**Who needs it**

Builders of packaging, handling and small machining axes need a compact brushless AC servo motor. It has a holding brake for vertical axes and a feedback device that knows its position after power-up. We plan 10,000 a year.

**Performance**

- 2.0 N m at stall, 1.2 N m at 7,000 rpm (0.9 kW class), 7 N m peak; 8,000 rpm at most
- Rotor inertia, with brake, up to 0.8 kg cm²
- Brake: holds 2.5 N m without power, under 1 degree of backlash, releases hot on 24 V less 10%
- Absolute position over 4,096 turns, BiSS with 2,048 sine periods
- Winding over-temperature signal to the drive

**Shaft loads**

- 195 N radial at the middle of the shaft end with 65 N axial: 20,000 hours at 7,000 rpm
- 600 N axial as a short peak

**Must fit**

- 70 mm square flange, pilot 60 j6 x 2.5, four M5 screws on a 75 mm circle
- Shaft end 14 k6 x 30, key 5 x 5 x 20, M5 centre thread
- Drive with 320 V DC bus, 5.24 A continuous and 22 A peak, on 230 V mains
- Power and brake on one M23 connector; feedback on its own shielded cable

**Size and mass**

- Up to 215 mm behind the flange face
- Up to 120 mm high over the connector
- Up to 3.4 kg

**Environment**

- 40 °C ambient, IP65, shaft exit included
- Insulation to IEC 61800-5-1

**How we build**

- We make small electric motors on one assembly line. New dies and moulds are welcome if they serve the whole run.
- Skilled hand wiring is scarce: wires may be led by hand only where the fitter sees and reaches them.
- The line has no station for setting brakes.

**Design reasoning**

**What the numbers ask for**

The 70 mm flange leaves room for a stator of about 61 mm. At 7,000 rpm, 1.2 N m is 880 W. With 195 N at the middle of the shaft end, 28.5 mm ahead of the front bearing's centre, and bearings 130.5 mm apart, the front bearing carries 195 x 159 / 130.5 = 238 N and the rear one 43 N. The 7 N m peak puts 7 / 0.007 = 1,000 N on the shaft key. Its 15 mm of straight flank, 3 mm deep in the shaft, sees 22 MPa.

**Where the length goes**

From the flange: seal, front bearing, stator, brake, rear bearing, encoder.

| Choice | Taken | Alternative | Why it loses |
|---|---|---|---|
| Rotor | 34.2 mm across, 61.6 long | 40 mm across | At equal torque the inertia of core and magnets grows with diameter squared, from 0.51 to 0.70 kg cm², which takes the whole past 0.8 |
| | | 30 mm across | Needs an 80 mm stack, so 212 mm behind the flange, and the 35 mm bearing no longer passes the stator |
| Winding | 12 coils, one per tooth | Coils spanning a pole | Span of 18 mm instead of 12 at mid-slot, with crossing end turns |
| Brake type | Springs close, coil opens | Permanent magnet closes | No backlash, but it opens only within a band of current; supply and copper temperature vary ours by 1.6 to 1 |
| Brake place | Ahead of the rear bearing | Behind it | The encoder's shaft end would hang some 55 mm past the bearing's centre instead of 24 |
| Front bearing | In from the rear | In from the front | The bore ahead of it must pass 35 mm, so the 32 mm seal would have no seat |

The brake's place has a price: the phase connections must pass it.

**Torque from 320 V**

Eight poles run against twelve slots. Each tooth has 112 turns of 0.335 mm wire, and four coils in parallel form a phase. The winding gives 25 V per 1,000 rpm, or 25 x 1.732 / 104.7 = 0.41 N m/A. Stall torque takes 4.8 A of the 5.24 A available. The peak takes 17 A before saturation, out of 22 A. At 7,000 rpm the motor makes 175 V against the bus's 320 / 1.414 = 226 V; at 8,000 rpm it makes 200 V. The drop in the winding's resistance and inductance comes on top.

The stator sees 467 Hz, so its sheets are 0.35 mm electrical steel. The rotor's flux is steady, so 0.7 mm low-carbon strip will do. Sixteen magnets lie in two rows under a 0.25 mm glass band, with a 0.5 mm running gap. At 8,000 rpm each 5.6 g magnet pulls outward with about 60 N. A row of eight puts 77 N into 7.7 mm² of band, or 10 MPa.

At stall the copper loses 3 x 4.8² x 0.85 = 59 W cold, and more when hot. The stack is therefore shrunk into the housing, and filled epoxy carries heat from the end turns into pockets behind the flange.

**Bearings and thrust**

The front 6202 locates the shaft. A bevelled clip wedges its outer ring against the web, and a selected shim behind the shaft's circlip takes up the inner ring's play. A 600 N push reaches the circlip's groove, 0.31 mm deep: 600 / 14.2 mm² = 42 MPa. With 238 N radial, 65 N axial and the 50 N washer, the equivalent load is 0.36 kN. Life is (8 / 0.36)³ million turns, or 26,000 hours at 7,000 rpm.

The rear 6201 slides in the end shield. The aluminium grows about 0.1 mm more than the shaft over a 70 K rise; the ring has 0.6 mm to slide.

**A brake that nobody sets**

Six springs, compressed 6.9 mm at 5.5 N/mm, give 227 N. Two faces at 21.25 mm mean radius hold 227 x 2 x 0.02125 x 0.4 = 3.9 N m. With friction at 0.31 and springs 15% weak, 2.5 N m remains.

Three ground spacers, 7.12 mm long, set the gap: 4 mm armature, 3 mm disc and 0.12 mm of air. Spline play of 0.08 at 12.1 mm radius and spacer play of 0.1 at 26 mm add up to 0.6 degrees.

The 24 V coil takes 24² / 53 = 11 W. Its pull at 140 °C and 21.6 V is estimated at 480 N across the new gap, and still above the springs at twice that gap.

**Getting current past the brake**

Loose phase wires would have to be fished past the brake while the housing closes. Instead, a ring-shaped board joins the coils, and two stiff posts rise from it. They pass through channels in the brake's rim and end just behind two windows in the end shield. Keyed or two-way plugs go on from the open rear. The shield is relieved round the power pins, which leaves 3.5 mm of air to earth, and about 3 with the post leaning on its window. The brake's leads are threaded through the same window on the bench.

Phase, earth and brake leads run to the M23 connector. Encoder and thermistor wires leave through an elbow gland. Cable and gland are rated 125 °C, since the end shield is estimated at 110 °C.

**Pieces, materials and processes**

| Pieces | Material | Process | What it asks of the shape |
|---|---|---|---|
| Housing, end shield, cover | aluminium A380 | die casting, then machining | Draft; fits cut afterwards |
| Stator laminations | M270-35A | progressive die | Bonded strip, 176 sheets |
| Rotor laminations | DC01 | compound die | Bore and outline in one stroke |
| Slot liners, wedges | PPSU film | die cutting, hot folding | Constant section |
| End insulators, posts, bobbin | PPS-GF40 | moulding | Thin walls with draft |
| Post pins | brass C260 | wire bending | Two bends in one plane |
| Shaft | C45 | turning, milling, hardening, grinding | Seats stepped for assembly |
| Balance plates | brass C260 | stamping, reaming | Flat rings |
| Brake body, spacers | 11SMnPb30 | turning, grinding | Round stock |
| Armature, counterplate | DC01 | blanking, grinding | Flat faces |
| Friction disc | bakelite, lining grade | hot pressing, turning, broaching | Through spline |
| Brake hub | sintered steel | sintering | Straight teeth |
| Encoder plate | 6061-T6 | turning, drilling | Spigot and flange |
| Cover gasket | FKM | die cutting | Flat sheet |
| Connection board | FR4 | etching | Flat ring, drilled |
| Brake springs | spring steel | coiling | Round wire |
| Labels | PET | die cutting | Flat film |

Bearings, seal, encoder, magnets, connector, gland, plugs, clips and screws are bought.

**Keeping water out**

An FKM lip seal faces outward and runs on a hardened track of 14.92 mm, smaller than the 15 mm bearing seat, so the bearing passes without scoring it. O-rings seal the shield's spigot and the connector. The cover's gasket is squeezed from 1.5 to 1.15 mm, set by four metal lands that also earth the cover.

**Closing it, and opening it again**

1. Wind the stator, fit the board, shrink the stator into the housing and pot it.
2. Pass the front bearing and its clip through the stator.
3. Build brake, rotor and rear bearing on the end shield, with the brake coil fed so that the disc lies loose.
4. Slide this unit in from the rear, led by a mandrel through the front bearing.
5. Fit shim, circlip and seal; then plugs, encoder, connector and cover.

The encoder is reached under the cover. For the brake, the encoder with its plate, both plugs, the seal and the shaft circlip come off, and the rear unit draws out. The potted stator is replaced with its housing.

**Check against the brief**

| Target | Verdict |
|---|---|
| 2.0 and 1.2 N m continuous | Current suffices, and so does voltage before the winding's own drop, which is still to be worked out; winding temperature to be tested |
| 7 N m peak | 17 A before saturation, through a power plug rated 10 A: its maker must confirm the short peak, or a larger plug goes in; to be tested |
| 8,000 rpm | 200 V of 226 before that drop; band stress met, 10 MPa where glass banding carries hundreds |
| Inertia 0.8 kg cm² | Estimated at 0.70; to be tested |
| Brake 2.5 N m | Met down to friction 0.31 with weak springs; lining to be tested |
| Backlash 1 degree | 0.6 at nominal play; tolerances for spline and guide holes aren't in the model yet, and must stay within the other 0.4 |
| Hot release at 21.6 V | To be tested |
| Position, temperature signal | Functions met by encoder and 155 °C thermistor; the encoder's maker must confirm it for the 110 °C end shield, or another type is needed |
| 20,000 hours | Bearing fatigue met by calculation, 26,000; grease to be chosen and its life worked out at the bearings' heat; grease and seal life to be tested |
| 600 N peak | Circlip groove met, 42 MPa against about 300 at yield; wedged clip to be tested |
| Flange, shaft, drive, connectors | Met in sizes and ratings; the feedback cable's shield has no earth connection at the motor, so noise is to be tested; if it disturbs the signal, a metal gland must clamp the shield |
| 215 mm length | Met, 194 |
| 120 mm height | Met, 109.3 over the connector's cap |
| 3.4 kg | Met, 2.95 |
| 40 °C, IP65 | To be tested |
| IEC 61800-5-1 | 3.5 mm of air at the power plug, but hardly more than the 3 mm needed if the post leans; length tolerances of stack and post to be added up, and the relief deepened if they take it below; voltage test to be done |
| Hand wiring, brake setting | Met: open rear, fixed gap |
| 10,000 a year | Dies and moulds suit the run; their cost per motor isn't worked out yet |

Trade-offs and open points:

- A steady 600 N thrust would cut the front bearing to an estimated 1,600 hours at 7,000 rpm.
- The stator may be only 0.02 mm tight when cold. Hot, at that end of the band, the potting keyed into the housing must carry the torque: 7 N m puts about 0.5 MPa on its pocket flanks. This stays open until the resin's creep and fatigue strength in that heat is worked out; if it falls short, the fit's band must narrow.
- The brake gap can't be reset as the lining wears. It is a holding brake, not a working one; the number of emergency stops it can take has yet to be calculated.

design.py (build123d, millimetres) builds the pieces and their assembly, and ends with product, the parts list, where each made piece names the folder of its shop programs. Its other words: bodies: what moves as one, the first standing still; joins: how the copies of a body hold; joints: a tree, each at 0 in the pose drawn; after: joints that move first; flexible: thin and springy; stops: copies that meet at the end of a range; springs: their two ends; cables: drawn only; order: each copy with the way it comes from, and how far; show: about six seconds of the product at work; stands: false if it is held, hung or bolted down; mounted: what a wall, door or bench holds; in_place: wound, tied or threaded where it sits; carries: the load of its use; yearly: how many are made in a year; spec: the ratings, loads, sizes and flows of such a product; drives: what moves each axis; tools: tool points with their payload; tolerances: datums, sizes and fits that matter, by piece. Part 1 of 3:

FILE: design.py
"""Brushless AC servo motor, 70 mm frame, with holding brake and absolute encoder.

Pieces are built along their own z, which runs from the shaft end to the cover, with y up.
Most names that end in _Z are distances behind the flange face; a few count from a face of their own piece.
"""
import math

from build123d import *


# Frame and flange: pilot 60 j6, four holes for M5 on a 75 circle
FRAME = 70
HALF = FRAME / 2
FLANGE_T = 7
FLANGE_CORNER_D = 90
PILOT_D, PILOT_H = 60, 2.5
RECESS_D, RECESS_Z = 40, 0.5  # its floor lies behind the shaft's shoulder, so that a hub on the shoulder runs clear
MOUNT_PCD, MOUNT_D, MOUNT_SINK = 75, 5.8, 6.8
CORE_D = 68  # the round body between the four flats
CORE_Z = 20  # the corners are cut deeper up to here, for the heads of the mounting screws
WIDE_FLAT, NARROW_FLAT = 40, 27
EDGE_R, RELIEF_R = 1, 4
DRAFT, CAST_R = 2, 0.8
LEAD_IN = 0.5
SHIELD_Z, SHIELD_L = 133, 31
END_Z = 194
LABEL_L, LABEL_W, LABEL_T, LABEL_R, LABEL_Z = 50.8, 25.4, 0.1, 1.5, 75.5

# Screws
M3, M3_DRILL, M3_CLEAR = 3, 2.5, 3.4
TAP_DEPTH, DRILL_DEPTH = 7, 8
TETHER_SCREW, EARTH_SCREW, SHORT_SCREW, LONG_SCREW, BRAKE_SCREW = 4, 6, 8, 30, 40
SUNK_HEAD, BRAKE_TAP, BRAKE_DRILL = 6.7, 10.2, 11.2  # the brake's screws, ISO 10642

# Front bearing 6202, held without play: a bevelled circlip wedges its outer ring against the web, and a selected shim behind a circlip DIN 471 fills the room of its inner ring.
# With 195 N across the shaft and 65 N along it, it lasts 26,000 hours at 7000 rpm; 600 N of thrust is a peak. Both bearings are sealed, clearance C3.
SEAL_D, SEAL_Z, SEAL_RIBS = 32, 1, 6
SEAL_W = 5  # it stops on the web
JOURNAL_D, TRACK_D = 15, 14.92  # the bearing passes over the seal's track without scoring it
RACE = 3.2  # the depth of an inner ring
FRONT_BEARING_D, FRONT_BEARING_Z, FRONT_BEARING_W = 35, 8, 11
BORE_CLIP_D, BORE_CLIP_T, BORE_CLIP_BEVEL = 36.4, 1.5, 15  # as it sits
BORE_GROOVE_D, BORE_GROOVE_RELIEF = 37.4, 0.2  # the relief lets the clip bear on the bearing
SHAFT_CLIP_T, SHAFT_GROOVE_D, SHAFT_GROOVE_W = 1, 14.3, 1.1
SHIM_D, SHIM_T = 21, 0.5
WEB_BORE, FRONT_BOSS_D, FRONT_BOSS_Z = 29, 42, 22.5
FLOOR_D, FLOOR_Z, POCKET_Z, POCKET_W = 56, 21, 4, 32  # four cored pockets leave ribs on the diagonals
WINDING_ROOM_D = 59
CLOCK_ANGLE, CLOCK_R, CLOCK_W, CLOCK_PLAY = 270, 28, 2.4, 0.15  # a rib that enters a notch in the end insulator and clocks the stator
SPIGOT_D = 63

# Stator: 12 slots, a coil of 112 turns on each tooth; four in parallel make a phase: 25 V at 1000 rpm, 1.7 ohm between lines
SLOTS = 12
SHEET, SHEETS = 0.35, 176
STACK = SHEET * SHEETS
STACK_Z = 30.5
STACK_END_Z = STACK_Z + STACK
STATOR_D, STATOR_BORE = 61, 35.2  # the front bearing goes in through the bore
SHRINK = 0.08  # the middle of the stator's interference; the potting, keyed in the housing's pockets, also holds it when hot
TOOTH_W, TIP_R, ROOT_R, SLOT_GAP, SLOT_CORNER = 4.6, 18.8, 26.5, 2.2, 0.5
HALF_SLOT = math.radians(180 / SLOTS)
PEG_R, PEG_D, PEG_HOLE, PEG_L, PEG_ANGLES = 27.5, 1.4, 1.5, 1.6, (30, 180, 330)  # uneven, so that insulators and board fit one way only
LINER_T, LINER_LIP, LINER_PROUD, WEDGE_EDGE = 0.25, 4.25, 2, 2.85  # the lips reach past the tooth tips, and a wedge laps both
INSULATOR_D, INSULATOR_BORE, INSULATOR_T = 58.6, 35.6, 1.2
SADDLE_H, SADDLE_R, SADDLE_WALL = 3.15, 0.9, 1.2
INNER_FENCE_W, INNER_FENCE_H, OUTER_FENCE_W, OUTER_FENCE_T, OUTER_FENCE_H = 6.4, 6, 8, 2.5, 5.5
PILLAR_W, PILLAR_H = 2.4, 7.5  # the board rests on a pillar in the middle of each outer fence
WIRE_D, PHASE_GAP = 0.335, 1.6  # the gap between two coils is the winding needle's way
TIE_PIN_D, TIE_PIN_L, TIE_PIN_DEPTH, TIE_PIN_Y, TIE_PIN_HOLE = 0.8, 7.5, 3.2, 2.7, 1.1  # the needle ties each coil's ends to two terminal pins in its fence
TIE_PIN_X = ROOT_R + OUTER_FENCE_T / 2
GATE_FLAT_X = ROOT_R + OUTER_FENCE_T  # a flat on the insulator's rim keeps the gate's vestige off the housing
WRAP_H, TINNING = 1.2, 0.03
BOARD_D, BOARD_BORE, BOARD_T = 59, 36, 1.6
BOARD_Z = STACK_END_Z + PILLAR_H
BOARD_TOP_Z = BOARD_Z + BOARD_T
PTC_D, PTC_R, PTC_L, PTC_ANGLE, SLEEVE_D, SLEEVE_L = 2.2, 20.6, 4.8, 315, 3, 5.6
PTC_LEAD_D, PTC_LEAD_R, PTC_LEAD_Y, PTC_LEAD_HOLE = 0.5, 19.2, 0.7, 0.7
PTC_Z = STACK_END_Z + 5.05  # it lies in the wedge between two end turns
POTTING_END_Z = BOARD_TOP_Z + 1.2

# Two stiff posts carry the phases and the thermistor's pair from the board, past the brake, to plugs in the end shield; no wire is loose in the housing.
POWER_POST_ANGLE, POWER_POST_PINS, PTC_POST_PINS = 126, (-3.96, 0, 3.96), (-1.25, 1.25)  # crimp plugs of pitch 3.96 and 2.5
POSTS = ((POWER_POST_ANGLE, POWER_POST_PINS), (PTC_ANGLE, PTC_POST_PINS))
POST_R, POST_T, POST_END_Z, POST_DRAFT = 26.2, 4, 139, 0.6
POST_L = POST_END_Z - BOARD_TOP_Z
FOOT_R, FOOT_H, HEEL_R, HEEL_H = 19.6, 2.4, 26.7, 0.9  # the heel clears the terminal pins
POST_PIN_D, POST_PIN_HOLE, POST_PIN_BENDS, POST_PIN_PROUD = 1.2, 1.4, (1.2, 2), 5.5
TAIL_R, TAIL_PROUD = 21, 0.7  # where the pins are soldered
BLADE_W, BLADE_T = 2.4, 1.2  # it keys the power plug
POST_PLUG_T, POST_PLUG_H, CONTACT_GRIP, LEAD_D, PTC_WIRE_D = 4.2, 7.5, 0.08, 1.6, 0.8
CHANNEL_R, CHANNEL_SIDE, CHANNEL_CORNER = 23.5, 2.9, 3.2  # their way through the brake's rim

# Rotor: 8 poles, north and south in turn, in two rows of magnets under a glass band
POLES, ROWS = 8, 2
ROTOR_D, BAND_T = 34.2, 0.25
ROTOR_FLATS, ROTOR_BORE = 28, 17
CORE_SHEET, CORE_SHEETS = 0.7, 88  # its flux is steady, so the rotor's core is of plain low-carbon strip
MAGNET_W, MAGNET_POCKET, MAGNET_RIB = 9.3, 9.5, 0.6  # at this width the cogging is under 2% of the stall torque
BALANCE_D, BALANCE_T = 32, 1.5
PRESS, HUB_PRESS = 0.05, 0.02  # the interference of core and plates, and of the keyed brake hub
BEARING_PRESS = 0.005  # the middle of k5

# Shaft: end 14 k6 x 30, key DIN 6885 A 5 x 5 x 20, centre hole DIN 332 D M5
SHAFT_D, SHAFT_L = 14, 30
KEY_W, KEY_L, KEY_DEPTH, KEY_Z = 5, 20, 3, -15
KEY_ANGLE, KEY_PRESS = 52, 0.02
CENTRE_M, CENTRE_DRILL, CENTRE_SINK = 5, 4.2, 8
CENTRE_TAP, CENTRE_DEPTH = 12.5, 17
COLLAR_D = 19.5
NECK_D, RELIEF_D = 16.8, 14.8
HUB_Z, HUB_L = 99, 10
HUB_KEY_W, HUB_KEY_L, HUB_KEY_DEPTH, HUB_KEYWAY = 4, 8, 2.5, 1.8  # key DIN 6885 A 4 x 4 x 8
REAR_BEARING_D, REAR_BEARING_Z, REAR_BEARING_W, REAR_JOURNAL_D = 32, 139, 10, 12  # bearing 6201
STUB_D, STUB_PLAY, STUB_END_Z = 8, 0.01, 168  # for the encoder's hollow shaft
STUB_M, STUB_DRILL, STUB_SINK, STUB_TAP, STUB_DEPTH = 4, 3.3, 5, 10, 13

# Holding brake, 2.5 N m: six springs of 38 N on two faces of 21.3 mean radius hold 3.9 N m with the lining's friction of 0.4, and 2.5 with 0.31 and springs 15% weak.
# The coil, at 140 C and on 21.6 V, pulls 480 N across the new air gap against 227 N of springs, and still opens the brake at twice that gap.
BRAKE_SEAT_L = 2  # the brake stands so deep in the end shield
BRAKE_D, BRAKE_L, BRAKE_BORE = 58, 21, 16
FLOAT = 0.6  # the rear bearing's outer ring slides so far before it meets the brake's spigot
BRAKE_SPIGOT_L, BRAKE_SPIGOT_BORE, BRAKE_RELIEF_L = REAR_BEARING_Z - FLOAT - SHIELD_Z - BRAKE_SEAT_L, 26, 2
INNER_POLE_D, OUTER_POLE_D, WINDOW_DEPTH = 29, 45, 17
BOBBIN_T, BOBBIN_PLAY, BOBBIN_Z, BOBBIN_DRAFT = 0.8, 0.3, 0.5, 0.6
NOSE_R, NOSE_D, NOSE_L, NOSE_HOLE = 19.8, 4.6, 2.5, 5  # the bobbin's nose takes the coil's leads through the body's floor
BRAKE_PCD, LUG_ANGLES = 52, (45, 165, 290)  # uneven, so that each plate fits one way only
SPRINGS, SPRING_START, SPRING_PCD, SPRING_POCKET, SPRING_DEPTH = 6, 32, 51.5, 4.8, 18
SPRING_ANGLES = [SPRING_START + 360 / SPRINGS * i for i in range(SPRINGS)]
SPRING_D, SPRING_WIRE, SPRING_COILS, SPRING_FREE = 4.5, 0.8, 15, 25
AIR_GAP, ARMATURE_D, ARMATURE_T, ARMATURE_BORE = 0.12, 60, 4, 17
DISC_D, DISC_T, DISC_FACE_D, DISC_RELIEF = 46, 3, 39, 0.3
DISC_BOSS_D, DISC_BOSS_L, DISC_RECESS_D, DISC_RECESS = 33, 4.5, 30, 1.8  # the whole spline of the disc lies on the hub
TEETH, SPLINE_ROOT_D, SPLINE_TIP_D, SPLINE_ROOT_W, SPLINE_TIP_W = 12, 22.5, 26, 3.8, 2.4
SPLINE_PLAY, SPLINE_CLEAR, HUB_KEY_PLAY = 0.08, 0.2, 0.04  # with the armature's play, 0.6 degrees of backlash
HUB_NOSE_L, HUB_LAND = 0.8, 0.2  # the cone that leads the hub into the disc
COUNTER_D, COUNTER_T, COUNTER_BORE = 61, 2.5, 36  # it passes over the rotor
GUIDE_D, SPACER_PLAY, SPACER_BORE = 5, 0.1, 3.2
SPACER_D, SPACER_L = GUIDE_D - SPACER_PLAY, AIR_GAP + ARMATURE_T + DISC_T
BRAKE_Z = SHIELD_Z + BRAKE_SEAT_L - BRAKE_L
ARMATURE_Z = BRAKE_Z - AIR_GAP - ARMATURE_T
DISC_Z = ARMATURE_Z - DISC_T
COUNTER_Z = DISC_Z - COUNTER_T

# End shield, with the pad for connector and gland
EAR_T = 3
EAR_SCREW_X, EAR_SCREW_Y = 32, 17.1
SCALLOP_X, SCALLOP_W, SCALLOP_L = 28, 6.6, 10
FLUTE_D = 6  # a shallow flute behind each scallop lets screw and driver come straight from the rear
PAD_W, PAD_R = 57, 2.5
SPIGOT_L, SPIGOT_BORE, SPIGOT_PLAY = 5, 58.4, 0.03
ORING_CORD, ORING_GROOVE_D, ORING_GROOVE_W, ORING_GROOVE_Z = 1.5, 60.7, 2, -3.4  # O-ring 60 x 1.5
WALL_Z, ROOM_D, ROOM_W, ROOM_TOP = 5.5, 61.6, 44, 30
BOSS_D, BOSS_L, LUG_W, LUG_H = 39, 20, 6, 20.5
SLIDING_PLAY = 0.01  # of the rear bearing's outer ring
POST_WINDOW_R, POST_WINDOW_H = 20.3, 8.4
PLUG_RELIEF_W, PLUG_RELIEF_Z = 9.6, 3  # it keeps the shield 3 mm from the live pins at the power plug's mouth, for 4 kV to IEC 61800-5-1
EARTH_X, EARTH_Y, EARTH_BOSS_L, EARTH_SEAT_D = 9.4, 22.6, 12, 8
TERMINAL_T, TERMINAL_L = 0.75, 9
LOCK_D, LOCK_BORE, LOCK_T = 5.6, 3.6, 1  # spring washer DIN 7980 for M3
PORT_X, PORT_Z = 14, 147.5
PORT_D, PORT_DEPTH = 13, 9
PORT_SCREWS = 19.8  # flange of an M23 connector
PAD_TAP, PAD_DRILL = 6.3, 7.1  # the holes for its screws are blind, since they lie outside its O-ring
GLAND_M, GLAND_PITCH = 12, 1.5

# Encoder on its plate, which also seats the wave washer
WAVE_H = 1.6  # as fitted; it is 3 high when free
PLATE_Z = SHIELD_Z + BOSS_L
PLATE_D, PLATE_T, PLATE_BORE, PLATE_PCD, PLATE_SEAT_D = 51, 4, 25, 44, 51.4
PLATE_SPIGOT_L = PLATE_Z - REAR_BEARING_Z - REAR_BEARING_W - WAVE_H
TETHER_PCD, TETHER_ANGLE, TETHER_T, TETHER_W = 46, 15, 0.3, 6
TETHER_RING_D, TETHER_RING_BORE, TETHER_PAD_D = 37, 31, 24  # a gimbal ring: 0.5 along the shaft takes 4 N, and it stays stiff against turning
ENCODER_Z, ENCODER_D, ENCODER_L = 160, 36.5, 28
ENCODER_HUB_D, ENCODER_HUB_Z, ENCODER_WEB = 14, 158, 4
PLUG_ANGLE, PLUG_W, PLUG_H, PLUG_L, PLUG_Z, SOCKET_DEPTH = 55, 11, 4.5, 6, 178, 4.5
PLUG_R = ENCODER_D / 2 + PLUG_H / 2

# Cover
GASKET_T, GASKET_GAP = 1.5, 1.15  # sheet to 0.1 either way is squeezed by 16 to 30%
GASKET_D = 77  # cut back under the pad's corners, so that it doesn't bend the cover's flange
LAND_W, LAND_R, LAND_PLAY = 7, 31.8, 0.3  # four bare lands beside the screws set the gasket's squeeze and earth the cover
COVER_Z = SHIELD_Z + SHIELD_L + GASKET_GAP
COVER_L = END_Z - COVER_Z
COVER_FLANGE_T, COVER_DRAFT = 2.4, 1
COVER_FLAT, COVER_STEP = 23, 0.5  # behind its flange the cover's flats are narrower, and step in
COVER_WALL = 2.5
COVER_SCREW_R, COVER_SCREW_ASIDE = 29.8, 2.6  # off the middle, to clear the connector's screws and the lugs
COVER_SCREWS = [(way * x, way * y) for way in (1, -1) for x, y in ((COVER_SCREW_R, COVER_SCREW_ASIDE), (COVER_SCREW_ASIDE, COVER_SCREW_R))]
COVER_BOSS_D, COUNTERBORE_D, COUNTERBORE_L = 7.2, 6.2, 5.5

# Right-angle power connector M23 x 1; heights are above the pad
BASE_W, BASE_T, BASE_R = 26, 2.5, 3.2
NECK_OD, NECK_H = 23.5, 9.3
BARREL_H, BARREL_D, BARREL_W, BARREL_TOP = 26, 27.4, 24, 13
BARREL_FRONT, BARREL_BACK = 22.5, 12.5
COLLAR_OD, COLLAR_L, COLLAR_FLATS = 25.6, 3, 24.6
HEAD_ROOM_D, HEAD_ROOM_H = 5.8, 15  # the neck is fluted over each screw
THREAD_D, THREAD_L = 23, 20
INSERT_D, INSERT_L, INSERT_BACK = 20, 14, 19
POWER_PINS = [(-5.5, 2), (-2.2, -3), (5.5, 2), (2.2, -3)]  # U, V, W and earth
BRAKE_PINS = [(-1.8, 6), (1.8, 6)]
POWER_PIN_D, BRAKE_PIN_D, PIN_PROUD, PIN_TAIL = 2, 1, 9, 3
BASE_RING_BORE, BASE_RING_GROOVE = 18, 1.15  # O-ring 18 x 1.5
SWIVEL_D, SWIVEL_L, WAY_D = 19, 5, 16
CAP_D, CAP_L, CAP_RIM_D, CAP_RIM_L = 25, 22.5, 26.6, 2.2
GLAND_H, GLAND_BODY_D, GLAND_REACH, GLAND_BORE = 19, 15, 24, 6.4
GLAND_THREAD_L, GLAND_HEX, GLAND_BEND = 6, 15, 10
CABLE_D = 6


def polar(radius, angle):
    return radius * math.cos(math.radians(angle)), radius * math.sin(math.radians(angle))


def beside(angle, radius, offset):
    """The point that lies offset to the left of the ray at that angle."""
    (x, y), (u, v) = polar(radius, angle), polar(offset, angle + 90)
    return x + u, y + v


def lugs(radius):
    return Locations(*[Rot(0, 0, angle) * Pos(radius, 0) for angle in LUG_ANGLES])


def drafted(height, angle=DRAFT):
    return height * math.tan(math.radians(angle))


def half_section(*points):
    """The sketch that a round piece is revolved from, through (diameter, z) points."""
    with BuildSketch(Plane.XZ) as half:
        Polygon(*[(d / 2, z) for d, z in points], align=None)
    return half.sketch


def tapered(outline, z, height, angle=DRAFT):
    """A prism from the level z, up or down by height, that narrows by the draft angle."""
    base = Plane((0, 0, z), z_dir=(0, 0, math.copysign(1, height)))
    with BuildPart() as prism:
        extrude(Plane.XY.offset(z) * outline, abs(height), dir=base.z_dir)
        draft(prism.faces() - prism.faces().filter_by(Plane.XY), base, angle)
    return prism.part


def drilled(d, depth, tap=None, tap_depth=0):
    """A hole down from z = 0, with its thread and the drill's point."""
    thread = [(tap, 0), (tap, -tap_depth), (d, -tap_depth)] if tap else [(d, 0)]
    with BuildPart() as hole:
        revolve(half_section((0, 0), *thread, (d, -depth), (0, -depth - 0.3 * d)), Axis.Z)
    return hole.part


def m3_hole(depth=DRILL_DEPTH, tap_depth=TAP_DEPTH):
    return drilled(M3_DRILL, depth, M3, tap_depth)


def flats(width, core_d=0, root_r=EDGE_R, half=HALF):
    """The frame's section: four flats of that width, on a round core."""
    with BuildSketch() as frame:
        with PolarLocations(0, 4):
            Polygon((0, -width / 2 - drafted(half)), (half, -width / 2), (half, width / 2), (0, width / 2 + drafted(half)), align=None)
        if core_d:
            Circle(core_d / 2)
        fillet(frame.vertices().filter_by(lambda v: math.hypot(v.X, v.Y) < half), root_r)
        fillet(frame.vertices().filter_by(lambda v: abs(math.hypot(v.X, v.Y) - math.hypot(half, width / 2)) < 0.01), EDGE_R)
    return frame.sketch


def pad_outline():
    """The section of the end shield, with the pad on top."""
    with BuildSketch() as outline:
        add(flats(NARROW_FLAT, CORE_D))
        RectangleRounded(PAD_W, HALF, EDGE_R, align=(Align.CENTER, Align.MIN))
    return outline.sketch


def room_outline(under_pad, boss_d=COVER_BOSS_D):
    """The room inside end shield and cover, between the bosses of the cover screws. Under the pad the top boss also takes two of the connector's screws."""
    top_x, top_y = COVER_SCREWS[1]
    rib = (PORT_SCREWS / 2 - PORT_X, top_y)
    bosses = [*COVER_SCREWS, rib] if under_pad else COVER_SCREWS
    with BuildSketch() as room:
        Circle(ROOM_D / 2)
        if under_pad:
            with Locations((0, ROOM_TOP)):
                Rectangle(FRAME, HALF, align=(Align.CENTER, Align.MIN), mode=Mode.SUBTRACT)
                RectangleRounded(ROOM_W, ROOM_TOP, 5, align=(Align.CENTER, Align.MAX))
            with Locations(rib):
                Rectangle(top_x - rib[0], boss_d, align=(Align.MIN, Align.CENTER), mode=Mode.SUBTRACT)
        with Locations(*bosses):
            Circle(boss_d / 2, mode=Mode.SUBTRACT)
        fillet(room.vertices().filter_by(lambda v: any(abs(math.dist((v.X, v.Y), at) - boss_d / 2) < 0.01 and math.hypot(v.X, v.Y) > ROOM_TOP - 0.01 for at in bosses)), 2)
    return room.sketch


EAR_SCREWS = [(x * EAR_SCREW_X, y * EAR_SCREW_Y) for x in (1, -1) for y in (1, -1)]
CONNECTOR_SCREWS = [(-PORT_X + x * PORT_SCREWS / 2, PORT_Z + z * PORT_SCREWS / 2) for x in (1, -1) for z in (1, -1)]


# ---- Housing


def housing_body(stock=0):
    """The outside of the housing; stock lies on the faces that are turned."""
    reach = FLANGE_CORNER_D + 2 * stock
    with BuildPart() as body:
        extrude(Plane.XY.offset(CORE_Z) * flats(WIDE_FLAT, CORE_D), SHIELD_Z + stock - CORE_Z)
        revolve(half_section((0, CORE_Z), (CORE_D - 10, CORE_Z), (CORE_D - 3, CORE_Z + 0.4), (CORE_D - 1, CORE_Z + 1), (CORE_D + 0.4, CORE_Z + 2.4),
                             (reach, CORE_Z + 3), (reach, END_Z), (0, END_Z)), Axis.Z, mode=Mode.INTERSECT)  # the rounded nose of the core
        extrude(flats(WIDE_FLAT, root_r=RELIEF_R), SHIELD_Z + stock)
        revolve(half_section((0, -stock), (reach, -stock), (reach, FLANGE_T), (PILOT_D - 4, FLANGE_T + 0.4), (0, FLANGE_T + 0.4)), Axis.Z)  # the flange, drafted at its back
        Box(FRAME, FRAME, 2 * END_Z, mode=Mode.INTERSECT)
    return body.part


def clock_rib():
    height = STACK_Z - 2 * CLOCK_PLAY - POCKET_Z
    with BuildSketch() as root:
        with PolarLocations(CLOCK_R - drafted(height, 1), 1, CLOCK_ANGLE):
            Rectangle(HALF - CLOCK_R, CLOCK_W + 2 * drafted(height, 1), align=(Align.MIN, Align.CENTER))
    return tapered(root.sketch, POCKET_Z, height, 1)


def housing_room():
    """The cored room in front of the stator, with its four pockets round the bearing boss."""
    wall_d = WINDING_ROOM_D - 2 * drafted(STACK_Z - FRONT_BOSS_Z, 1)
    with BuildPart() as room:
        with BuildSketch(mode=Mode.PRIVATE) as pocket:
            Circle(wall_d / 2 - 0.01)
            Circle(FRONT_BOSS_D / 2, mode=Mode.SUBTRACT)
            Polygon((0, 0), (POCKET_W / 2 + 4, -POCKET_W / 2), (HALF, -POCKET_W / 2), (HALF, POCKET_W / 2), (POCKET_W / 2 + 4, POCKET_W / 2), align=None, mode=Mode.INTERSECT)
            fillet(pocket.vertices().filter_by(lambda v: abs(v.Y) > 1 and abs(v.X - POCKET_W / 2 - 4) > 0.01), 1.5)
        core = tapered(pocket.sketch, FRONT_BOSS_Z, POCKET_Z - FRONT_BOSS_Z, 1)
        with PolarLocations(0, 4):
            add(core)
        fillet(room.edges().group_by(Axis.Z)[0], CAST_R)
        revolve(half_section((0, FRONT_BOSS_Z), (FRONT_BOSS_D + LEAD_IN, FRONT_BOSS_Z), (FRONT_BOSS_D + 3 * LEAD_IN, FLOOR_Z), (FLOOR_D, FLOOR_Z), (wall_d, FRONT_BOSS_Z),
                             (WINDING_ROOM_D, STACK_Z), (0, STACK_Z)), Axis.Z)
        add(clock_rib(), mode=Mode.SUBTRACT)
    return room.part


FRONT_SEAT_Z = FRONT_BEARING_Z + FRONT_BEARING_W
STATOR_SEAT_Z = STACK_END_Z + 1
WEB_Z = SEAL_Z + SEAL_W
BORE_CLIP_END_Z = FRONT_SEAT_Z + BORE_CLIP_T
BORE_GROOVE = [(FRONT_BEARING_D, FRONT_SEAT_Z - BORE_GROOVE_RELIEF), (BORE_GROOVE_D, FRONT_SEAT_Z - BORE_GROOVE_RELIEF),
               (BORE_GROOVE_D, BORE_CLIP_END_Z - drafted((BORE_GROOVE_D - FRONT_BEARING_D) / 2, BORE_CLIP_BEVEL)), (FRONT_BEARING_D, BORE_CLIP_END_Z)]
FRONT_BORES = [(RECESS_D, RECESS_Z), (SEAL_D + 0.6, RECESS_Z), (SEAL_D, RECESS_Z + 0.8), (SEAL_D, WEB_Z), (WEB_BORE, WEB_Z), (WEB_BORE, FRONT_BEARING_Z)]
BEARING_BORE = [(FRONT_BEARING_D, FRONT_BEARING_Z), (FRONT_BEARING_D, FRONT_BOSS_Z - LEAD_IN), (FRONT_BEARING_D + 2 * LEAD_IN, FRONT_BOSS_Z)]


def make_housing():
    with BuildPart() as housing:
        add(housing_body())
        revolve(half_section((RECESS_D, 0), (RECESS_D, -PILOT_H + LEAD_IN), (RECESS_D + 2 * LEAD_IN, -PILOT_H), (PILOT_D - 2 * LEAD_IN, -PILOT_H),
                             (PILOT_D, -PILOT_H + LEAD_IN), (PILOT_D, 0)), Axis.Z)
        add(housing_room(), mode=Mode.SUBTRACT)
        revolve(half_section((0, 0), (RECESS_D, 0), *FRONT_BORES, *BEARING_BORE, (0, FRONT_BOSS_Z)), Axis.Z, mode=Mode.SUBTRACT)
        revolve(half_section(*BORE_GROOVE), Axis.Z, mode=Mode.SUBTRACT)
        revolve(half_section((0, STACK_Z), (STATOR_D, STACK_Z), (STATOR_D, STATOR_SEAT_Z), (SPIGOT_D, STATOR_SEAT_Z + 2), (SPIGOT_D, SHIELD_Z - 1),
                             (SPIGOT_D + 0.8, SHIELD_Z), (0, SHIELD_Z)), Axis.Z, mode=Mode.SUBTRACT)
        with PolarLocations(MOUNT_PCD / 2, 4, 45):
            Cylinder(MOUNT_D / 2, 2 * (FLANGE_T + 1), mode=Mode.SUBTRACT)
            Cone(MOUNT_SINK / 2, 0, MOUNT_SINK / 2, align=(Align.CENTER, Align.CENTER, Align.MIN), mode=Mode.SUBTRACT)
        with Locations(*[(x, y, SHIELD_Z) for x, y in EAR_SCREWS]):
            add(m3_hole(), mode=Mode.SUBTRACT)
    return housing.part


def make_label():
    with BuildPart() as label:
        with BuildSketch():
            RectangleRounded(LABEL_L, LABEL_W, LABEL_R)
        extrude(amount=LABEL_T)
    return label.part


# ---- Stator

PEGS = [polar(PEG_R, angle) for angle in PEG_ANGLES]
TIE_PINS = [beside(360 / SLOTS * i, TIE_PIN_X, way * TIE_PIN_Y) for i in range(SLOTS) for way in (-1, 1)]


def slot_corners(inset=0, lip=None):
    """The corners of the slot beside the tooth on +x, inset from its walls. They start under the tooth's tip, and the slot is symmetric."""
    tip, flank, root = TIP_R + inset, TOOTH_W / 2 + inset, ROOT_R - inset
    mouth = lip or tip * math.tan(HALF_SLOT) - SLOT_GAP / 2 / math.cos(HALF_SLOT)
    side = [(tip, mouth), (tip, flank), (root, flank)]
    cos, sin = math.cos(2 * HALF_SLOT), math.sin(2 * HALF_SLOT)
    return [*side, (root, root * math.tan(HALF_SLOT)), *[(x * cos + y * sin, x * sin - y * cos) for x, y in reversed(side)]]


def slot_outline():
    """One slot, with its opening into the bore."""
    corners = slot_corners()
    inward = polar(-3, 180 / SLOTS)
    with BuildSketch() as slot:
        Polygon(*corners, *[(x + inward[0], y + inward[1]) for x, y in (corners[-1], corners[0])], align=None)
        fillet(slot.vertices().filter_by(lambda v: any(math.dist((v.X, v.Y), c) < 0.01 for c in corners[1:-1])), SLOT_CORNER)
    return slot.sketch


def make_stator_lamination():
    slot = slot_outline()
    with BuildPart() as lamination:
        with BuildSketch():
            Circle((STATOR_D + SHRINK) / 2)
            Circle(STATOR_BORE / 2, mode=Mode.SUBTRACT)
            with PolarLocations(0, SLOTS):
                add(slot, mode=Mode.SUBTRACT)
            with Locations(*PEGS):
                Circle(PEG_HOLE / 2, mode=Mode.SUBTRACT)
        extrude(amount=SHEET)
    return lamination.part


def saddle_cores():
    """The pockets that hollow the end insulator's saddles from the stack's side."""
    with BuildPart() as cores:
        with BuildSketch():
            with PolarLocations((TIP_R + ROOT_R) / 2, SLOTS):
                SlotOverall(ROOT_R - TIP_R, TOOTH_W - 2 * SADDLE_WALL)
        extrude(amount=SADDLE_H - SADDLE_WALL, taper=DRAFT)
    return cores.part


def make_end_insulator():
    slot = slot_outline()
    with BuildPart() as tooth:
        with BuildSketch(Plane.YZ.offset(TIP_R - 0.5)) as saddle:
            Rectangle(TOOTH_W, SADDLE_H, align=(Align.CENTER, Align.MIN))
            fillet(saddle.vertices().group_by(Axis.Y)[-1], SADDLE_R)
        extrude(amount=ROOT_R - TIP_R + 1)  # the saddle that the wire turns on
        with BuildSketch(Plane.XY.offset(INSULATOR_T)):
            with Locations((TIP_R, 0)):
                Rectangle(TIP_R - INSULATOR_BORE / 2, INNER_FENCE_W, align=(Align.MAX, Align.CENTER))
        extrude(amount=INNER_FENCE_H - INSULATOR_T, taper=0.6)
        for width, height in ((OUTER_FENCE_W, OUTER_FENCE_H), (PILLAR_W, PILLAR_H)):
            with BuildSketch(mode=Mode.PRIVATE) as fence:
                with Locations((TIE_PIN_X, 0)):
                    RectangleRounded(OUTER_FENCE_T, width, SLOT_CORNER)
            add(tapered(fence.sketch, INSULATOR_T, height - INSULATOR_T, 1))
    with BuildSketch() as notch:
        with PolarLocations(CLOCK_R - CLOCK_PLAY - drafted(PILLAR_H, 1), 1, -CLOCK_ANGLE):
            Rectangle(2 * OUTER_FENCE_T, CLOCK_W + 2 * CLOCK_PLAY + 2 * drafted(PILLAR_H, 1), align=(Align.MIN, Align.CENTER))
    with BuildPart() as insulator:
        with BuildSketch():
            Circle(INSULATOR_D / 2)
            Circle(INSULATOR_BORE / 2, mode=Mode.SUBTRACT)
            with PolarLocations(0, SLOTS):
                add(slot, mode=Mode.SUBTRACT)
            with Locations((GATE_FLAT_X, 0)):
                Rectangle(OUTER_FENCE_T, INSULATOR_D, align=(Align.MIN, Align.CENTER), mode=Mode.SUBTRACT)
        extrude(amount=INSULATOR_T)
        with PolarLocations(0, SLOTS):
            add(tooth.part)
        add(saddle_cores(), mode=Mode.SUBTRACT)
        add(tapered(notch.sketch, PILLAR_H, -PILLAR_H, 1), mode=Mode.SUBTRACT)
        with Locations(*[(x, y, OUTER_FENCE_H) for x, y in TIE_PINS]):
            Cylinder(TIE_PIN_D / 2, TIE_PIN_DEPTH, align=(Align.CENTER, Align.CENTER, Align.MAX), mode=Mode.SUBTRACT)
        with Locations(*PEGS):
            Cylinder(PEG_D / 2, PEG_L, align=(Align.CENTER, Align.CENTER, Align.MAX))  # into the stack
            with Locations((0, 0, PILLAR_H)):
                Cylinder(PEG_D / 2, PEG_L, align=(Align.CENTER, Align.CENTER, Align.MIN))  # into the board
    return insulator.part


def make_terminal_pin():
    with BuildPart() as pin:
        Cylinder(TIE_PIN_D / 2, TIE_PIN_L, align=(Align.CENTER, Align.CENTER, Align.MIN))
        chamfer(pin.faces().sort_by(Axis.Z)[-1].edges(), TIE_PIN_D / 4)
    return pin.part


def slot_film(outer, inner):
    """A strip of the slot's film between two rows of corners, as long as the liner."""
    with BuildPart() as film:
        with BuildSketch() as fold:
            Polygon(*outer, *reversed(inner), align=None)
            for corners, radius in ((outer, SLOT_CORNER), (inner, SLOT_CORNER - LINER_T)):
                fillet(fold.vertices().filter_by(lambda v: any(math.dist((v.X, v.Y), c) < 0.01 for c in corners[1:-1])), radius)
        extrude(amount=STACK + 2 * LINER_PROUD, dir=(0, 0, 1))
    return film.part


def make_slot_liner():
    return slot_film(slot_corners(0, LINER_LIP), slot_corners(LINER_T, LINER_LIP))


def wedge_corners(inset):
    tip = TIP_R + inset
    return [(tip, WEDGE_EDGE), (tip, tip * math.tan(HALF_SLOT)), beside(360 / SLOTS, tip, -WEDGE_EDGE)]


def make_slot_wedge():
    """It shuts the slot between the liner's lips and the coils."""
    return slot_film(wedge_corners(2 * LINER_T), wedge_corners(LINER_T))


def make_coil():
    """The winding of the tooth on +x, with its two ends wrapped round the terminal pins."""
    near, far, flank = TIP_R + 2 * LINER_T, ROOT_R - LINER_T, TOOTH_W / 2 + LINER_T
    side = lambda x: x * math.tan(HALF_SLOT) - PHASE_GAP / 2
    crown = flank - (SADDLE_H - LINER_PROUD)
    with BuildPart() as coil:
        with BuildSketch(Plane.XY.offset(-LINER_PROUD)) as bundle:
            Polygon((near, flank), (far, flank), (far, side(far)), (near, side(near)), align=None)
            fillet(bundle.vertices(), SLOT_CORNER - LINER_T)
        extrude(bundle.sketch, STACK / 2 + LINER_PROUD)
        revolve(bundle.sketch, Axis((0, crown, -LINER_PROUD), (-1, 0, 0)), 90)
        extrude(coil.faces().filter_by(Plane.XZ).sort_by(Axis.Y)[0], crown)
        mirror(about=Plane.XZ)
        mirror(about=Plane.XY.offset(STACK / 2))
        with Locations(*[(TIE_PIN_X, way * TIE_PIN_Y, STACK + OUTER_FENCE_H + WIRE_D) for way in (1, -1)]):
            Cylinder(TIE_PIN_D / 2 + TINNING + WIRE_D, WRAP_H, align=(Align.CENTER, Align.CENTER, Align.MIN))
            with Locations(Location((0, 0, WIRE_D), (0, -90, 0))):
                Cylinder(WIRE_D / 2, OUTER_FENCE_T, align=(Align.CENTER, Align.CENTER, Align.MIN))
            Cylinder(TIE_PIN_D / 2 + TINNING, WRAP_H, align=(Align.CENTER, Align.CENTER, Align.MIN), mode=Mode.SUBTRACT)
    return coil.part


PTC_PADS = [beside(PTC_ANGLE, PTC_LEAD_R, way * PTC_LEAD_Y) for way in (-1, 1)]
POWER_POST_PADS, PTC_POST_PADS = [[beside(angle, TAIL_R, y) for y in pins] for angle, pins in POSTS]


def make_connection_board():
    with BuildPart() as board:
        with BuildSketch():
            Circle(BOARD_D / 2)
            Circle(BOARD_BORE / 2, mode=Mode.SUBTRACT)
            for places, d in ((TIE_PINS, TIE_PIN_HOLE), (POWER_POST_PADS + PTC_POST_PADS, POST_PIN_HOLE), (PTC_PADS, PTC_LEAD_HOLE), (PEGS, PEG_HOLE)):
                with Locations(*places):
                    Circle(d / 2, mode=Mode.SUBTRACT)
        extrude(amount=BOARD_T)
    return board.part


def make_thermistor():
    """A bead along x, with two leads that rise through the board."""
    with BuildPart() as ptc:
        with Locations((PTC_R + PTC_L / 2, 0, 0)):
            Cylinder(PTC_D / 2, PTC_L, rotation=(0, 90, 0))
        for y in (-PTC_LEAD_Y, PTC_LEAD_Y):
            with BuildLine() as lead:
                FilletPolyline((PTC_R + 1, y, 0), (PTC_LEAD_R, y, 0), (PTC_LEAD_R, y, BOARD_TOP_Z + TAIL_PROUD - PTC_Z), radius=0.8)
            with BuildSketch(Plane(lead.line @ 0, z_dir=(1, 0, 0))):
                Circle(PTC_LEAD_D / 2)
            sweep(path=lead.line)
    return ptc.part


def make_thermistor_sleeve():
    """A cap over the bead, shut at its outer end."""
    end = PTC_R + PTC_L + (SLEEVE_D - PTC_D) / 2
    with BuildPart() as sleeve:
        with BuildSketch(Plane.YZ.offset(end)):
            Circle(SLEEVE_D / 2)
        extrude(amount=-SLEEVE_L)
        with BuildSketch(Plane.YZ.offset(PTC_R + PTC_L)):
            Circle(PTC_D / 2)
        extrude(amount=-SLEEVE_L, mode=Mode.SUBTRACT)
    return sleeve.part


POST_PIN_WAY = [(TAIL_R, 0, -BOARD_T - TAIL_PROUD), (TAIL_R, 0, FOOT_H / 2), (POST_R, 0, FOOT_H / 2), (POST_R, 0, POST_L + POST_PIN_PROUD)]


def make_post_pin():
    """It rises from under the board, whose top is z = 0, along the post's foot and up through the post."""
    with BuildPart() as pin:
        with BuildLine() as way:
            FilletPolyline(*POST_PIN_WAY, radius=POST_PIN_BENDS)
        with BuildSketch(Plane(POST_PIN_WAY[0])):
            Circle(POST_PIN_D / 2)
        sweep(path=way.line)
    return pin.part


def post_body(pins, keyed=False):
    """The outside of a lead post; its foot stands on z = 0."""
    width = 2 * max(pins) + POST_T
    with BuildPart() as post:
        with BuildSketch():
            with Locations((POST_R, 0)):
                SlotOverall(width, POST_T, rotation=90)
        extrude(amount=POST_L, taper=POST_DRAFT)
        with BuildSketch():
            with Locations((FOOT_R, 0)):
                Rectangle(POST_R - FOOT_R, width - POST_T / 4, align=(Align.MIN, Align.CENTER))
        extrude(amount=FOOT_H, taper=DRAFT)
        with Locations((HEEL_R, 0)):
            Box(POST_T, 2 * width, HEEL_H, align=(Align.MIN, Align.CENTER, Align.MIN), mode=Mode.SUBTRACT)
        if keyed:
            with BuildSketch(Plane.XY.offset(POST_L)):
                with Locations((POST_R, max(pins) / 2)):
                    Rectangle(BLADE_W, BLADE_T)
            extrude(amount=POST_PIN_PROUD, taper=POST_DRAFT)
    return post.part


def lead_post(pins, keyed=False):
    body, pin = post_body(pins, keyed), make_post_pin()
    with BuildPart() as post:
        add(body)
        with Locations(*[(0, y) for y in pins]):
            add(pin, mode=Mode.SUBTRACT)
    return post.part


def make_power_post():
    return lead_post(POWER_POST_PINS, keyed=True)


def make_thermistor_post():
    return lead_post(PTC_POST_PINS)


def post_plug(pins, keyed=False):
    """Its mouth lies on z = 0."""
    with BuildPart() as plug:
        with BuildSketch():
            RectangleRounded(POST_PLUG_T, 2 * max(pins) + POST_PLUG_T, EDGE_R)
        extrude(amount=POST_PLUG_H)
        with BuildSketch():
            with Locations(*[(0, y) for y in pins]):
                Circle((POST_PIN_D - CONTACT_GRIP) / 2)
            if keyed:
                with Locations((0, max(pins) / 2)):
                    Rectangle(BLADE_W + 0.2, BLADE_T + 0.2)
        extrude(amount=POST_PIN_PROUD + LEAD_IN, mode=Mode.SUBTRACT)
    return plug.part


def make_power_plug():
    return post_plug(POWER_POST_PINS, keyed=True)


def make_thermistor_plug():
    return post_plug(PTC_POST_PINS)


def make_potting():
    """Epoxy in all the room that the winding leaves, from the mandrel out to the housing, and from the pockets behind the flange to over the board's solder joints."""
    top = POTTING_END_Z - STACK_Z
    slot, room = slot_outline(), housing_room()
    insulator, liner, wedge, coil, tie_pin = make_end_insulator(), make_slot_liner(), make_slot_wedge(), make_coil(), make_terminal_pin()
    ptc, sleeve, post_pin = make_thermistor(), make_thermistor_sleeve(), make_post_pin()
    with BuildPart() as potting:
        add(Pos(0, 0, -STACK_Z) * room)
        Cylinder(STATOR_BORE / 2, 2 * STACK_Z, mode=Mode.SUBTRACT)
        with BuildSketch():
            with PolarLocations(0, SLOTS):
                add(slot)
            Circle(STATOR_BORE / 2, mode=Mode.SUBTRACT)
        extrude(amount=STACK, dir=(0, 0, 1))
        revolve(half_section((STATOR_BORE, STACK), (STATOR_D, STACK), (STATOR_D, STACK + 1), (SPIGOT_D, STACK + 3), (SPIGOT_D, top), (STATOR_BORE, top)), Axis.Z)
        add(Pos(0, 0, BOARD_Z - STACK_Z) * ring(BOARD_D, BOARD_BORE, BOARD_T), mode=Mode.SUBTRACT)
        for angle, pins in POSTS:
            with Locations(Pos(0, 0, BOARD_TOP_Z - STACK_Z) * Rot(0, 0, angle)):
                with Locations(*[(0, y) for y in pins]):
                    add(post_pin, mode=Mode.SUBTRACT)
                add(post_body(pins), mode=Mode.SUBTRACT)
        with Locations(Pos(0, 0, PTC_Z - STACK_Z) * Rot(0, 0, PTC_ANGLE)):
            add(ptc, mode=Mode.SUBTRACT)
            add(sleeve, mode=Mode.SUBTRACT)
        with Locations(Rot(180, 0, 0), Pos(0, 0, STACK)):
            add(insulator, mode=Mode.SUBTRACT)
        with Locations(*[(x, y, STACK + OUTER_FENCE_H - TIE_PIN_DEPTH) for x, y in TIE_PINS]):
            add(tie_pin, mode=Mode.SUBTRACT)
        with PolarLocations(0, SLOTS):
            add(Pos(0, 0, -LINER_PROUD) * liner, mode=Mode.SUBTRACT)
            add(Pos(0, 0, -LINER_PROUD) * wedge, mode=Mode.SUBTRACT)
            add(coil, mode=Mode.SUBTRACT)
    return potting.solids().sort_by(SortBy.VOLUME)[-1]


# ---- Rotor

COLLAR_END_Z = STACK_Z - BALANCE_T
ROTOR_SEAT_Z = STACK_END_Z + BALANCE_T + 0.4
REAR_SEAT_Z = REAR_BEARING_Z + REAR_BEARING_W + 0.5
SHAFT_GROOVE_Z = FRONT_BEARING_Z - SHIM_T - SHAFT_CLIP_T
JOURNAL_Z = SHAFT_GROOVE_Z + SHAFT_GROOVE_W
HUB_KEY_Z = HUB_Z + HUB_L / 2
SHAFT_FRONT = [(SHAFT_D - 1, -SHAFT_L), (SHAFT_D, -SHAFT_L + 0.5), (SHAFT_D, 0), (TRACK_D - 0.3, 0), (TRACK_D, 0.6), (TRACK_D, SHAFT_GROOVE_Z),
               (JOURNAL_D + BEARING_PRESS, JOURNAL_Z), (JOURNAL_D + BEARING_PRESS, FRONT_SEAT_Z), (COLLAR_D - 0.6, FRONT_SEAT_Z), (COLLAR_D, FRONT_SEAT_Z + 0.3)]
SHAFT_MIDDLE = [(COLLAR_D, COLLAR_END_Z), (ROTOR_BORE + PRESS, COLLAR_END_Z), (ROTOR_BORE + PRESS, ROTOR_SEAT_Z), (NECK_D, ROTOR_SEAT_Z + 0.5), (NECK_D, HUB_Z),
                (JOURNAL_D + HUB_PRESS, HUB_Z), (JOURNAL_D + HUB_PRESS, HUB_Z + HUB_L), (RELIEF_D, HUB_Z + HUB_L + 0.5), (RELIEF_D, REAR_BEARING_Z)]
SHAFT_REAR = [(REAR_JOURNAL_D + BEARING_PRESS, REAR_BEARING_Z), (REAR_JOURNAL_D + BEARING_PRESS, REAR_SEAT_Z), (REAR_JOURNAL_D - 0.6, REAR_SEAT_Z + 0.8),
              (STUB_D - STUB_PLAY, REAR_SEAT_Z + 0.8), (STUB_D - STUB_PLAY, STUB_END_Z - 0.5), (STUB_D - 1, STUB_END_Z)]


def make_shaft():
    with BuildPart() as shaft:
        revolve(half_section((0, -SHAFT_L), *SHAFT_FRONT, *SHAFT_MIDDLE, *SHAFT_REAR, (0, STUB_END_Z)), Axis.Z)
        revolve(half_section((SHAFT_GROOVE_D, SHAFT_GROOVE_Z), (COLLAR_D, SHAFT_GROOVE_Z), (COLLAR_D, JOURNAL_Z), (SHAFT_GROOVE_D, JOURNAL_Z)), Axis.Z, mode=Mode.SUBTRACT)
        for end, sink, hole in ((Location((0, 0, -SHAFT_L), (180, 0, 0)), CENTRE_SINK, drilled(CENTRE_DRILL, CENTRE_DEPTH, CENTRE_M, CENTRE_TAP)),
                                (Location((0, 0, STUB_END_Z)), STUB_SINK, drilled(STUB_DRILL, STUB_DEPTH, STUB_M, STUB_TAP))):
            with Locations(end):
                add(hole, mode=Mode.SUBTRACT)
                Cone(0, sink / 2, sink / 2 / math.tan(math.radians(30)), align=(Align.CENTER, Align.CENTER, Align.MAX), mode=Mode.SUBTRACT)
        for floor, z, length, width in ((SHAFT_D / 2 - KEY_DEPTH, KEY_Z, KEY_L, KEY_W), (JOURNAL_D / 2 - HUB_KEY_DEPTH, HUB_KEY_Z, HUB_KEY_L, HUB_KEY_W)):
            with BuildSketch(Plane((floor, 0, z), x_dir=(0, 0, 1), z_dir=(1, 0, 0))):
                SlotOverall(length, width - KEY_PRESS)
            extrude(amount=width, mode=Mode.SUBTRACT)
    return shaft.part


def parallel_key(width, length):
    with BuildPart() as key:
        with BuildSketch():
            SlotOverall(length, width)
        extrude(amount=width)
        chamfer(key.faces().sort_by(Axis.Z)[0].edges() + key.faces().sort_by(Axis.Z)[-1].edges(), 0.25)
    return key.part


def make_shaft_key():
    return parallel_key(KEY_W, KEY_L)


def make_hub_key():
    return parallel_key(HUB_KEY_W, HUB_KEY_L)


def make_rotor_lamination():
    flat, edge = ROTOR_FLATS / 2, MAGNET_POCKET / 2
    pole = [Vector(flat + MAGNET_RIB, -edge), Vector(flat, -edge), Vector(flat, edge), Vector(flat + MAGNET_RIB, edge)]
    with BuildPart() as lamination:
        with BuildSketch() as core:
            Polygon(*[corner.rotate(Axis.Z, 360 / POLES * i) for i in range(POLES) for corner in pole], align=None)
            fillet(core.vertices(), 0.2)
            Circle(ROTOR_BORE / 2, mode=Mode.SUBTRACT)
        extrude(amount=CORE_SHEET)
    return lamination.part


def make_magnet():
    with BuildPart() as magnet:
        with BuildSketch() as loaf:
            Circle(ROTOR_D / 2 - BAND_T)
            with Locations((ROTOR_FLATS / 2, 0)):
                Rectangle(ROTOR_D, MAGNET_W, align=(Align.MIN, Align.CENTER), mode=Mode.INTERSECT)
            chamfer(loaf.vertices().group_by(Axis.X)[0], 0.2)
        extrude(amount=STACK / ROWS)
    return magnet.part


def ring(outside, bore, height):
    with BuildPart() as tube:
        with BuildSketch():
            Circle(outside / 2)
            Circle(bore / 2, mode=Mode.SUBTRACT)
        extrude(amount=height)
    return tube.part


def make_magnet_band():
    return ring(ROTOR_D, ROTOR_D - 2 * BAND_T, STACK)


def make_balance_plate():
    return ring(BALANCE_D, ROTOR_BORE, BALANCE_T)


# ---- Bearings, rings and seals


def bearing_ring(outside, bore, width, edge_at):
    with BuildPart() as race:
        add(ring(outside, bore, width))
        chamfer(race.edges().filter_by(GeomType.CIRCLE).group_by(SortBy.RADIUS)[edge_at], 0.3)
    return race.part


def make_front_inner_ring():
    return bearing_ring(JOURNAL_D + 2 * RACE, JOURNAL_D, FRONT_BEARING_W, 0)


def make_front_outer_ring():
    return bearing_ring(FRONT_BEARING_D, JOURNAL_D + 2 * RACE + 0.1, FRONT_BEARING_W, -1)


def make_rear_inner_ring():
    return bearing_ring(REAR_JOURNAL_D + 2 * RACE, REAR_JOURNAL_D, REAR_BEARING_W, 0)


def make_rear_outer_ring():
    return bearing_ring(REAR_BEARING_D, REAR_JOURNAL_D + 2 * RACE + 0.1, REAR_BEARING_W, -1)

def make_bearing_shim():
    return ring(SHIM_D, JOURNAL_D + 0.1, SHIM_T)


def make_shaft_circlip():
    inner, lug, back, hole, wide, gap = SHAFT_GROOVE_D / 2, 3.6, 2.2, 1.7, 3.4, 3.3
    across = gap / 2 + wide / 2
    with BuildPart() as clip:
        with BuildSketch() as flat:
            with Locations((0, 0.2 * back)):
                Circle(inner + 0.8 * back)
            with Locations((-across, -0.6 * inner), (across, -0.6 * inner)):
                Rectangle(wide, inner + lug, align=(Align.CENTER, Align.MAX))
            Circle(inner + lug, mode=Mode.INTERSECT)
            Circle(inner, mode=Mode.SUBTRACT)
            Rectangle(gap, inner + 2 * lug, align=(Align.CENTER, Align.MAX), mode=Mode.SUBTRACT)
            fillet(flat.vertices(), 0.15 * back)
            down = math.sqrt((inner + lug - hole) ** 2 - across**2)
            with Locations((-across, -down), (across, -down)):
                Circle(hole / 2, mode=Mode.SUBTRACT)
        extrude(amount=SHAFT_CLIP_T)
    return clip.part


def make_bore_circlip():
    outer, lug, back, hole, gap = BORE_CLIP_D / 2, 5.4, 3.4, 2.5, 6.8
    reach, across = outer - lug + hole, gap / 2 + hole
    turn = math.asin(across / reach)
    with BuildPart() as clip:
        with BuildSketch() as flat:
            Circle(outer + back)
            with Locations((0, -0.2 * back)):
                Circle(outer - 0.8 * back, mode=Mode.SUBTRACT)
            with Locations(Rot(0, 0, math.degrees(turn)) * Pos(-gap / 4, -outer)):
                Rectangle(2 * hole + gap / 2, 2 * lug)
            mirror(about=Plane.YZ)
            Circle(outer, mode=Mode.INTERSECT)
            Rectangle(gap, 2 * outer, align=(Align.CENTER, Align.MAX), mode=Mode.SUBTRACT)
            fillet(flat.vertices(), 0.2 * back)
            with Locations(*[(side * across, -reach * math.cos(turn)) for side in (-1, 1)]):
                Circle(hole / 2, mode=Mode.SUBTRACT)
        extrude(amount=BORE_CLIP_T)
        revolve(half_section(*[(d, z - FRONT_SEAT_Z) for d, z in BORE_GROOVE[2:]], (BORE_GROOVE_D, BORE_CLIP_T)), Axis.Z, mode=Mode.SUBTRACT)  # the bevel
    return clip.part


def make_wave_washer():
    outside, bore, sheet = 31.6, 26.4, 0.4
    wave = (WAVE_H - sheet) / 2
    rims = [Edge.make_spline([(*polar(d / 2, a), wave + wave * math.cos(math.radians(3 * a))) for a in range(0, 360, 10)], periodic=True) for d in (bore, outside)]
    with BuildPart() as washer:
        extrude(Face.make_surface_from_curves(*rims), amount=sheet, dir=(0, 0, 1))
    return washer.part


def make_shaft_seal():
    """The open side, with the lip and its garter spring, is at +z."""
    r, room = TRACK_D / 2, (SEAL_D - TRACK_D) / 2
    case = [(0.93, 0), (1, 0.1), (1, 0.9), (0.93, 1), (0.76, 1), (0.72, 0.95), (0.72, 0.28)]
    lip = [(0.3, 0.28), (0.25, 0.42), (0.3, 0.56), (0.3, 0.76), (0.36, 0.8), (0.36, 0.88), (0.3, 0.95), (0.23, 0.95), (0, 0.72), (0.205, 0.28), (0.22, 0)]
    with BuildPart() as seal:
        with BuildSketch(Plane.XZ):
            Polygon(*[(r + a * room, b * SEAL_W) for a, b in case], *[(r + a * SEAL_W, b * SEAL_W) for a, b in lip], align=None)
            with Locations((r + 0.34 * SEAL_W, 0.66 * SEAL_W)):
                Circle(0.07 * SEAL_W)
        revolve(axis=Axis.Z)
        with PolarLocations(r + 0.8 * room, SEAL_RIBS):
            Box(0.4 * room, 0.8, 0.85 * SEAL_W, align=(Align.MAX, Align.CENTER, Align.MIN))
    return seal.part


def o_ring(bore):
    with BuildPart() as cord:
        Torus((bore + ORING_CORD) / 2, ORING_CORD / 2)
    return cord.part


def make_shield_o_ring():
    return o_ring(SPIGOT_D - 2 * ORING_CORD)


def make_connector_o_ring():
    return o_ring(BASE_RING_BORE)


def cap_screw(d, length):
    """ISO 4762; the head stands on z = 0."""
    head, key = {3: (5.5, 2.5), 4: (7, 3)}[d]
    with BuildPart() as screw:
        revolve(half_section((0, -length), (0.76 * d, -length), (d, 0.12 * d - length), (d, 0), (head, 0), (head, 0.9 * d), (0.9 * head, d), (0, d)), Axis.Z)
        with BuildSketch(Plane.XY.offset(d)):
            RegularPolygon(key / 2, 6, major_radius=False)
        extrude(amount=-0.55 * d, mode=Mode.SUBTRACT)
    return screw.part


def make_tether_screw():
    return cap_screw(M3, TETHER_SCREW)


def make_earth_screw():
    return cap_screw(M3, EARTH_SCREW)


def make_short_screw():
    return cap_screw(M3, SHORT_SCREW)


def make_long_screw():
    return cap_screw(M3, LONG_SCREW)


def make_brake_screw():
    """ISO 10642; the top of the head lies on z = 0."""
    with BuildPart() as screw:
        revolve(half_section((0, -BRAKE_SCREW), (0.76 * M3, -BRAKE_SCREW), (M3, 0.12 * M3 - BRAKE_SCREW), (M3, (M3 - SUNK_HEAD) / 2), (SUNK_HEAD, 0), (0, 0)), Axis.Z)
        with BuildSketch():
            RegularPolygon(1, 6, major_radius=False)
        extrude(amount=-1.1, mode=Mode.SUBTRACT)
    return screw.part


def make_encoder_screw():
    return cap_screw(STUB_M, 12)


# ---- Brake


def post_channels():
    with BuildSketch() as channels:
        for angle, pins in POSTS:
            with PolarLocations(CHANNEL_R, 1, angle):
                RectangleRounded(HALF, 2 * (max(pins) + CHANNEL_SIDE), CHANNEL_CORNER, align=(Align.MIN, Align.CENTER))
    return channels.sketch


def make_brake_body():
    """The pole face lies on z = 0."""
    spigot, back = REAR_BEARING_D - SPIGOT_PLAY, BRAKE_L + BRAKE_SPIGOT_L
    channels = post_channels()
    with BuildPart() as body:
        revolve(half_section((BRAKE_BORE, 0), (BRAKE_D, 0), (BRAKE_D, BRAKE_L - LEAD_IN), (BRAKE_D - 2 * LEAD_IN, BRAKE_L), (spigot, BRAKE_L), (spigot, back - LEAD_IN),
                             (spigot - 2 * LEAD_IN, back), (BRAKE_SPIGOT_BORE, back), (BRAKE_SPIGOT_BORE, back - BRAKE_RELIEF_L), (BRAKE_BORE, back - BRAKE_RELIEF_L)), Axis.Z)
        add(ring(OUTER_POLE_D, INNER_POLE_D, WINDOW_DEPTH), mode=Mode.SUBTRACT)
        with BuildSketch():
            with PolarLocations(SPRING_PCD / 2, SPRINGS, SPRING_START):
                Circle(SPRING_POCKET / 2)
        extrude(amount=SPRING_DEPTH, mode=Mode.SUBTRACT)
        with BuildSketch():
            with lugs(BRAKE_PCD / 2):
                Circle(SPACER_BORE / 2)
            with PolarLocations(NOSE_R, 1, POWER_POST_ANGLE):
                Circle(NOSE_HOLE / 2)
            add(channels)
        extrude(amount=BRAKE_L, mode=Mode.SUBTRACT)
    return body.part


BOBBIN_D, BOBBIN_BORE, BOBBIN_L = OUTER_POLE_D - BOBBIN_PLAY, INNER_POLE_D + BOBBIN_PLAY, WINDOW_DEPTH - BOBBIN_Z
BRAKE_COIL_D = BOBBIN_D - BOBBIN_PLAY


def winding_room(d):
    """The section between the bobbin's cheeks, out to the diameter d."""
    barrel = BOBBIN_BORE + 2 * BOBBIN_T
    root, rim = (BOBBIN_T + drafted((BOBBIN_D - at) / 2, BOBBIN_DRAFT) for at in (barrel, d))
    return half_section((barrel, root), (d, rim), (d, BOBBIN_L - rim), (barrel, BOBBIN_L - root))


def make_brake_bobbin():
    waist = BOBBIN_BORE - 2 * drafted(BOBBIN_L / 2, BOBBIN_DRAFT)
    with BuildPart() as bobbin:
        revolve(half_section((BOBBIN_BORE, 0), (BOBBIN_D, 0), (BOBBIN_D, BOBBIN_L), (BOBBIN_BORE, BOBBIN_L), (waist, BOBBIN_L / 2)), Axis.Z)
        revolve(winding_room(BOBBIN_D), Axis.Z, mode=Mode.SUBTRACT)
        with Locations((NOSE_R, 0, BOBBIN_L)):
            Cylinder(NOSE_D / 2, NOSE_L, align=(Align.CENTER, Align.CENTER, Align.MIN))
            Cylinder(NOSE_D / 2 - BOBBIN_T, 2 * NOSE_L, mode=Mode.SUBTRACT)
    return bobbin.part


def make_brake_coil():
    """With its wrap of tape."""
    with BuildPart() as coil:
        revolve(winding_room(BRAKE_COIL_D), Axis.Z)
    return coil.part
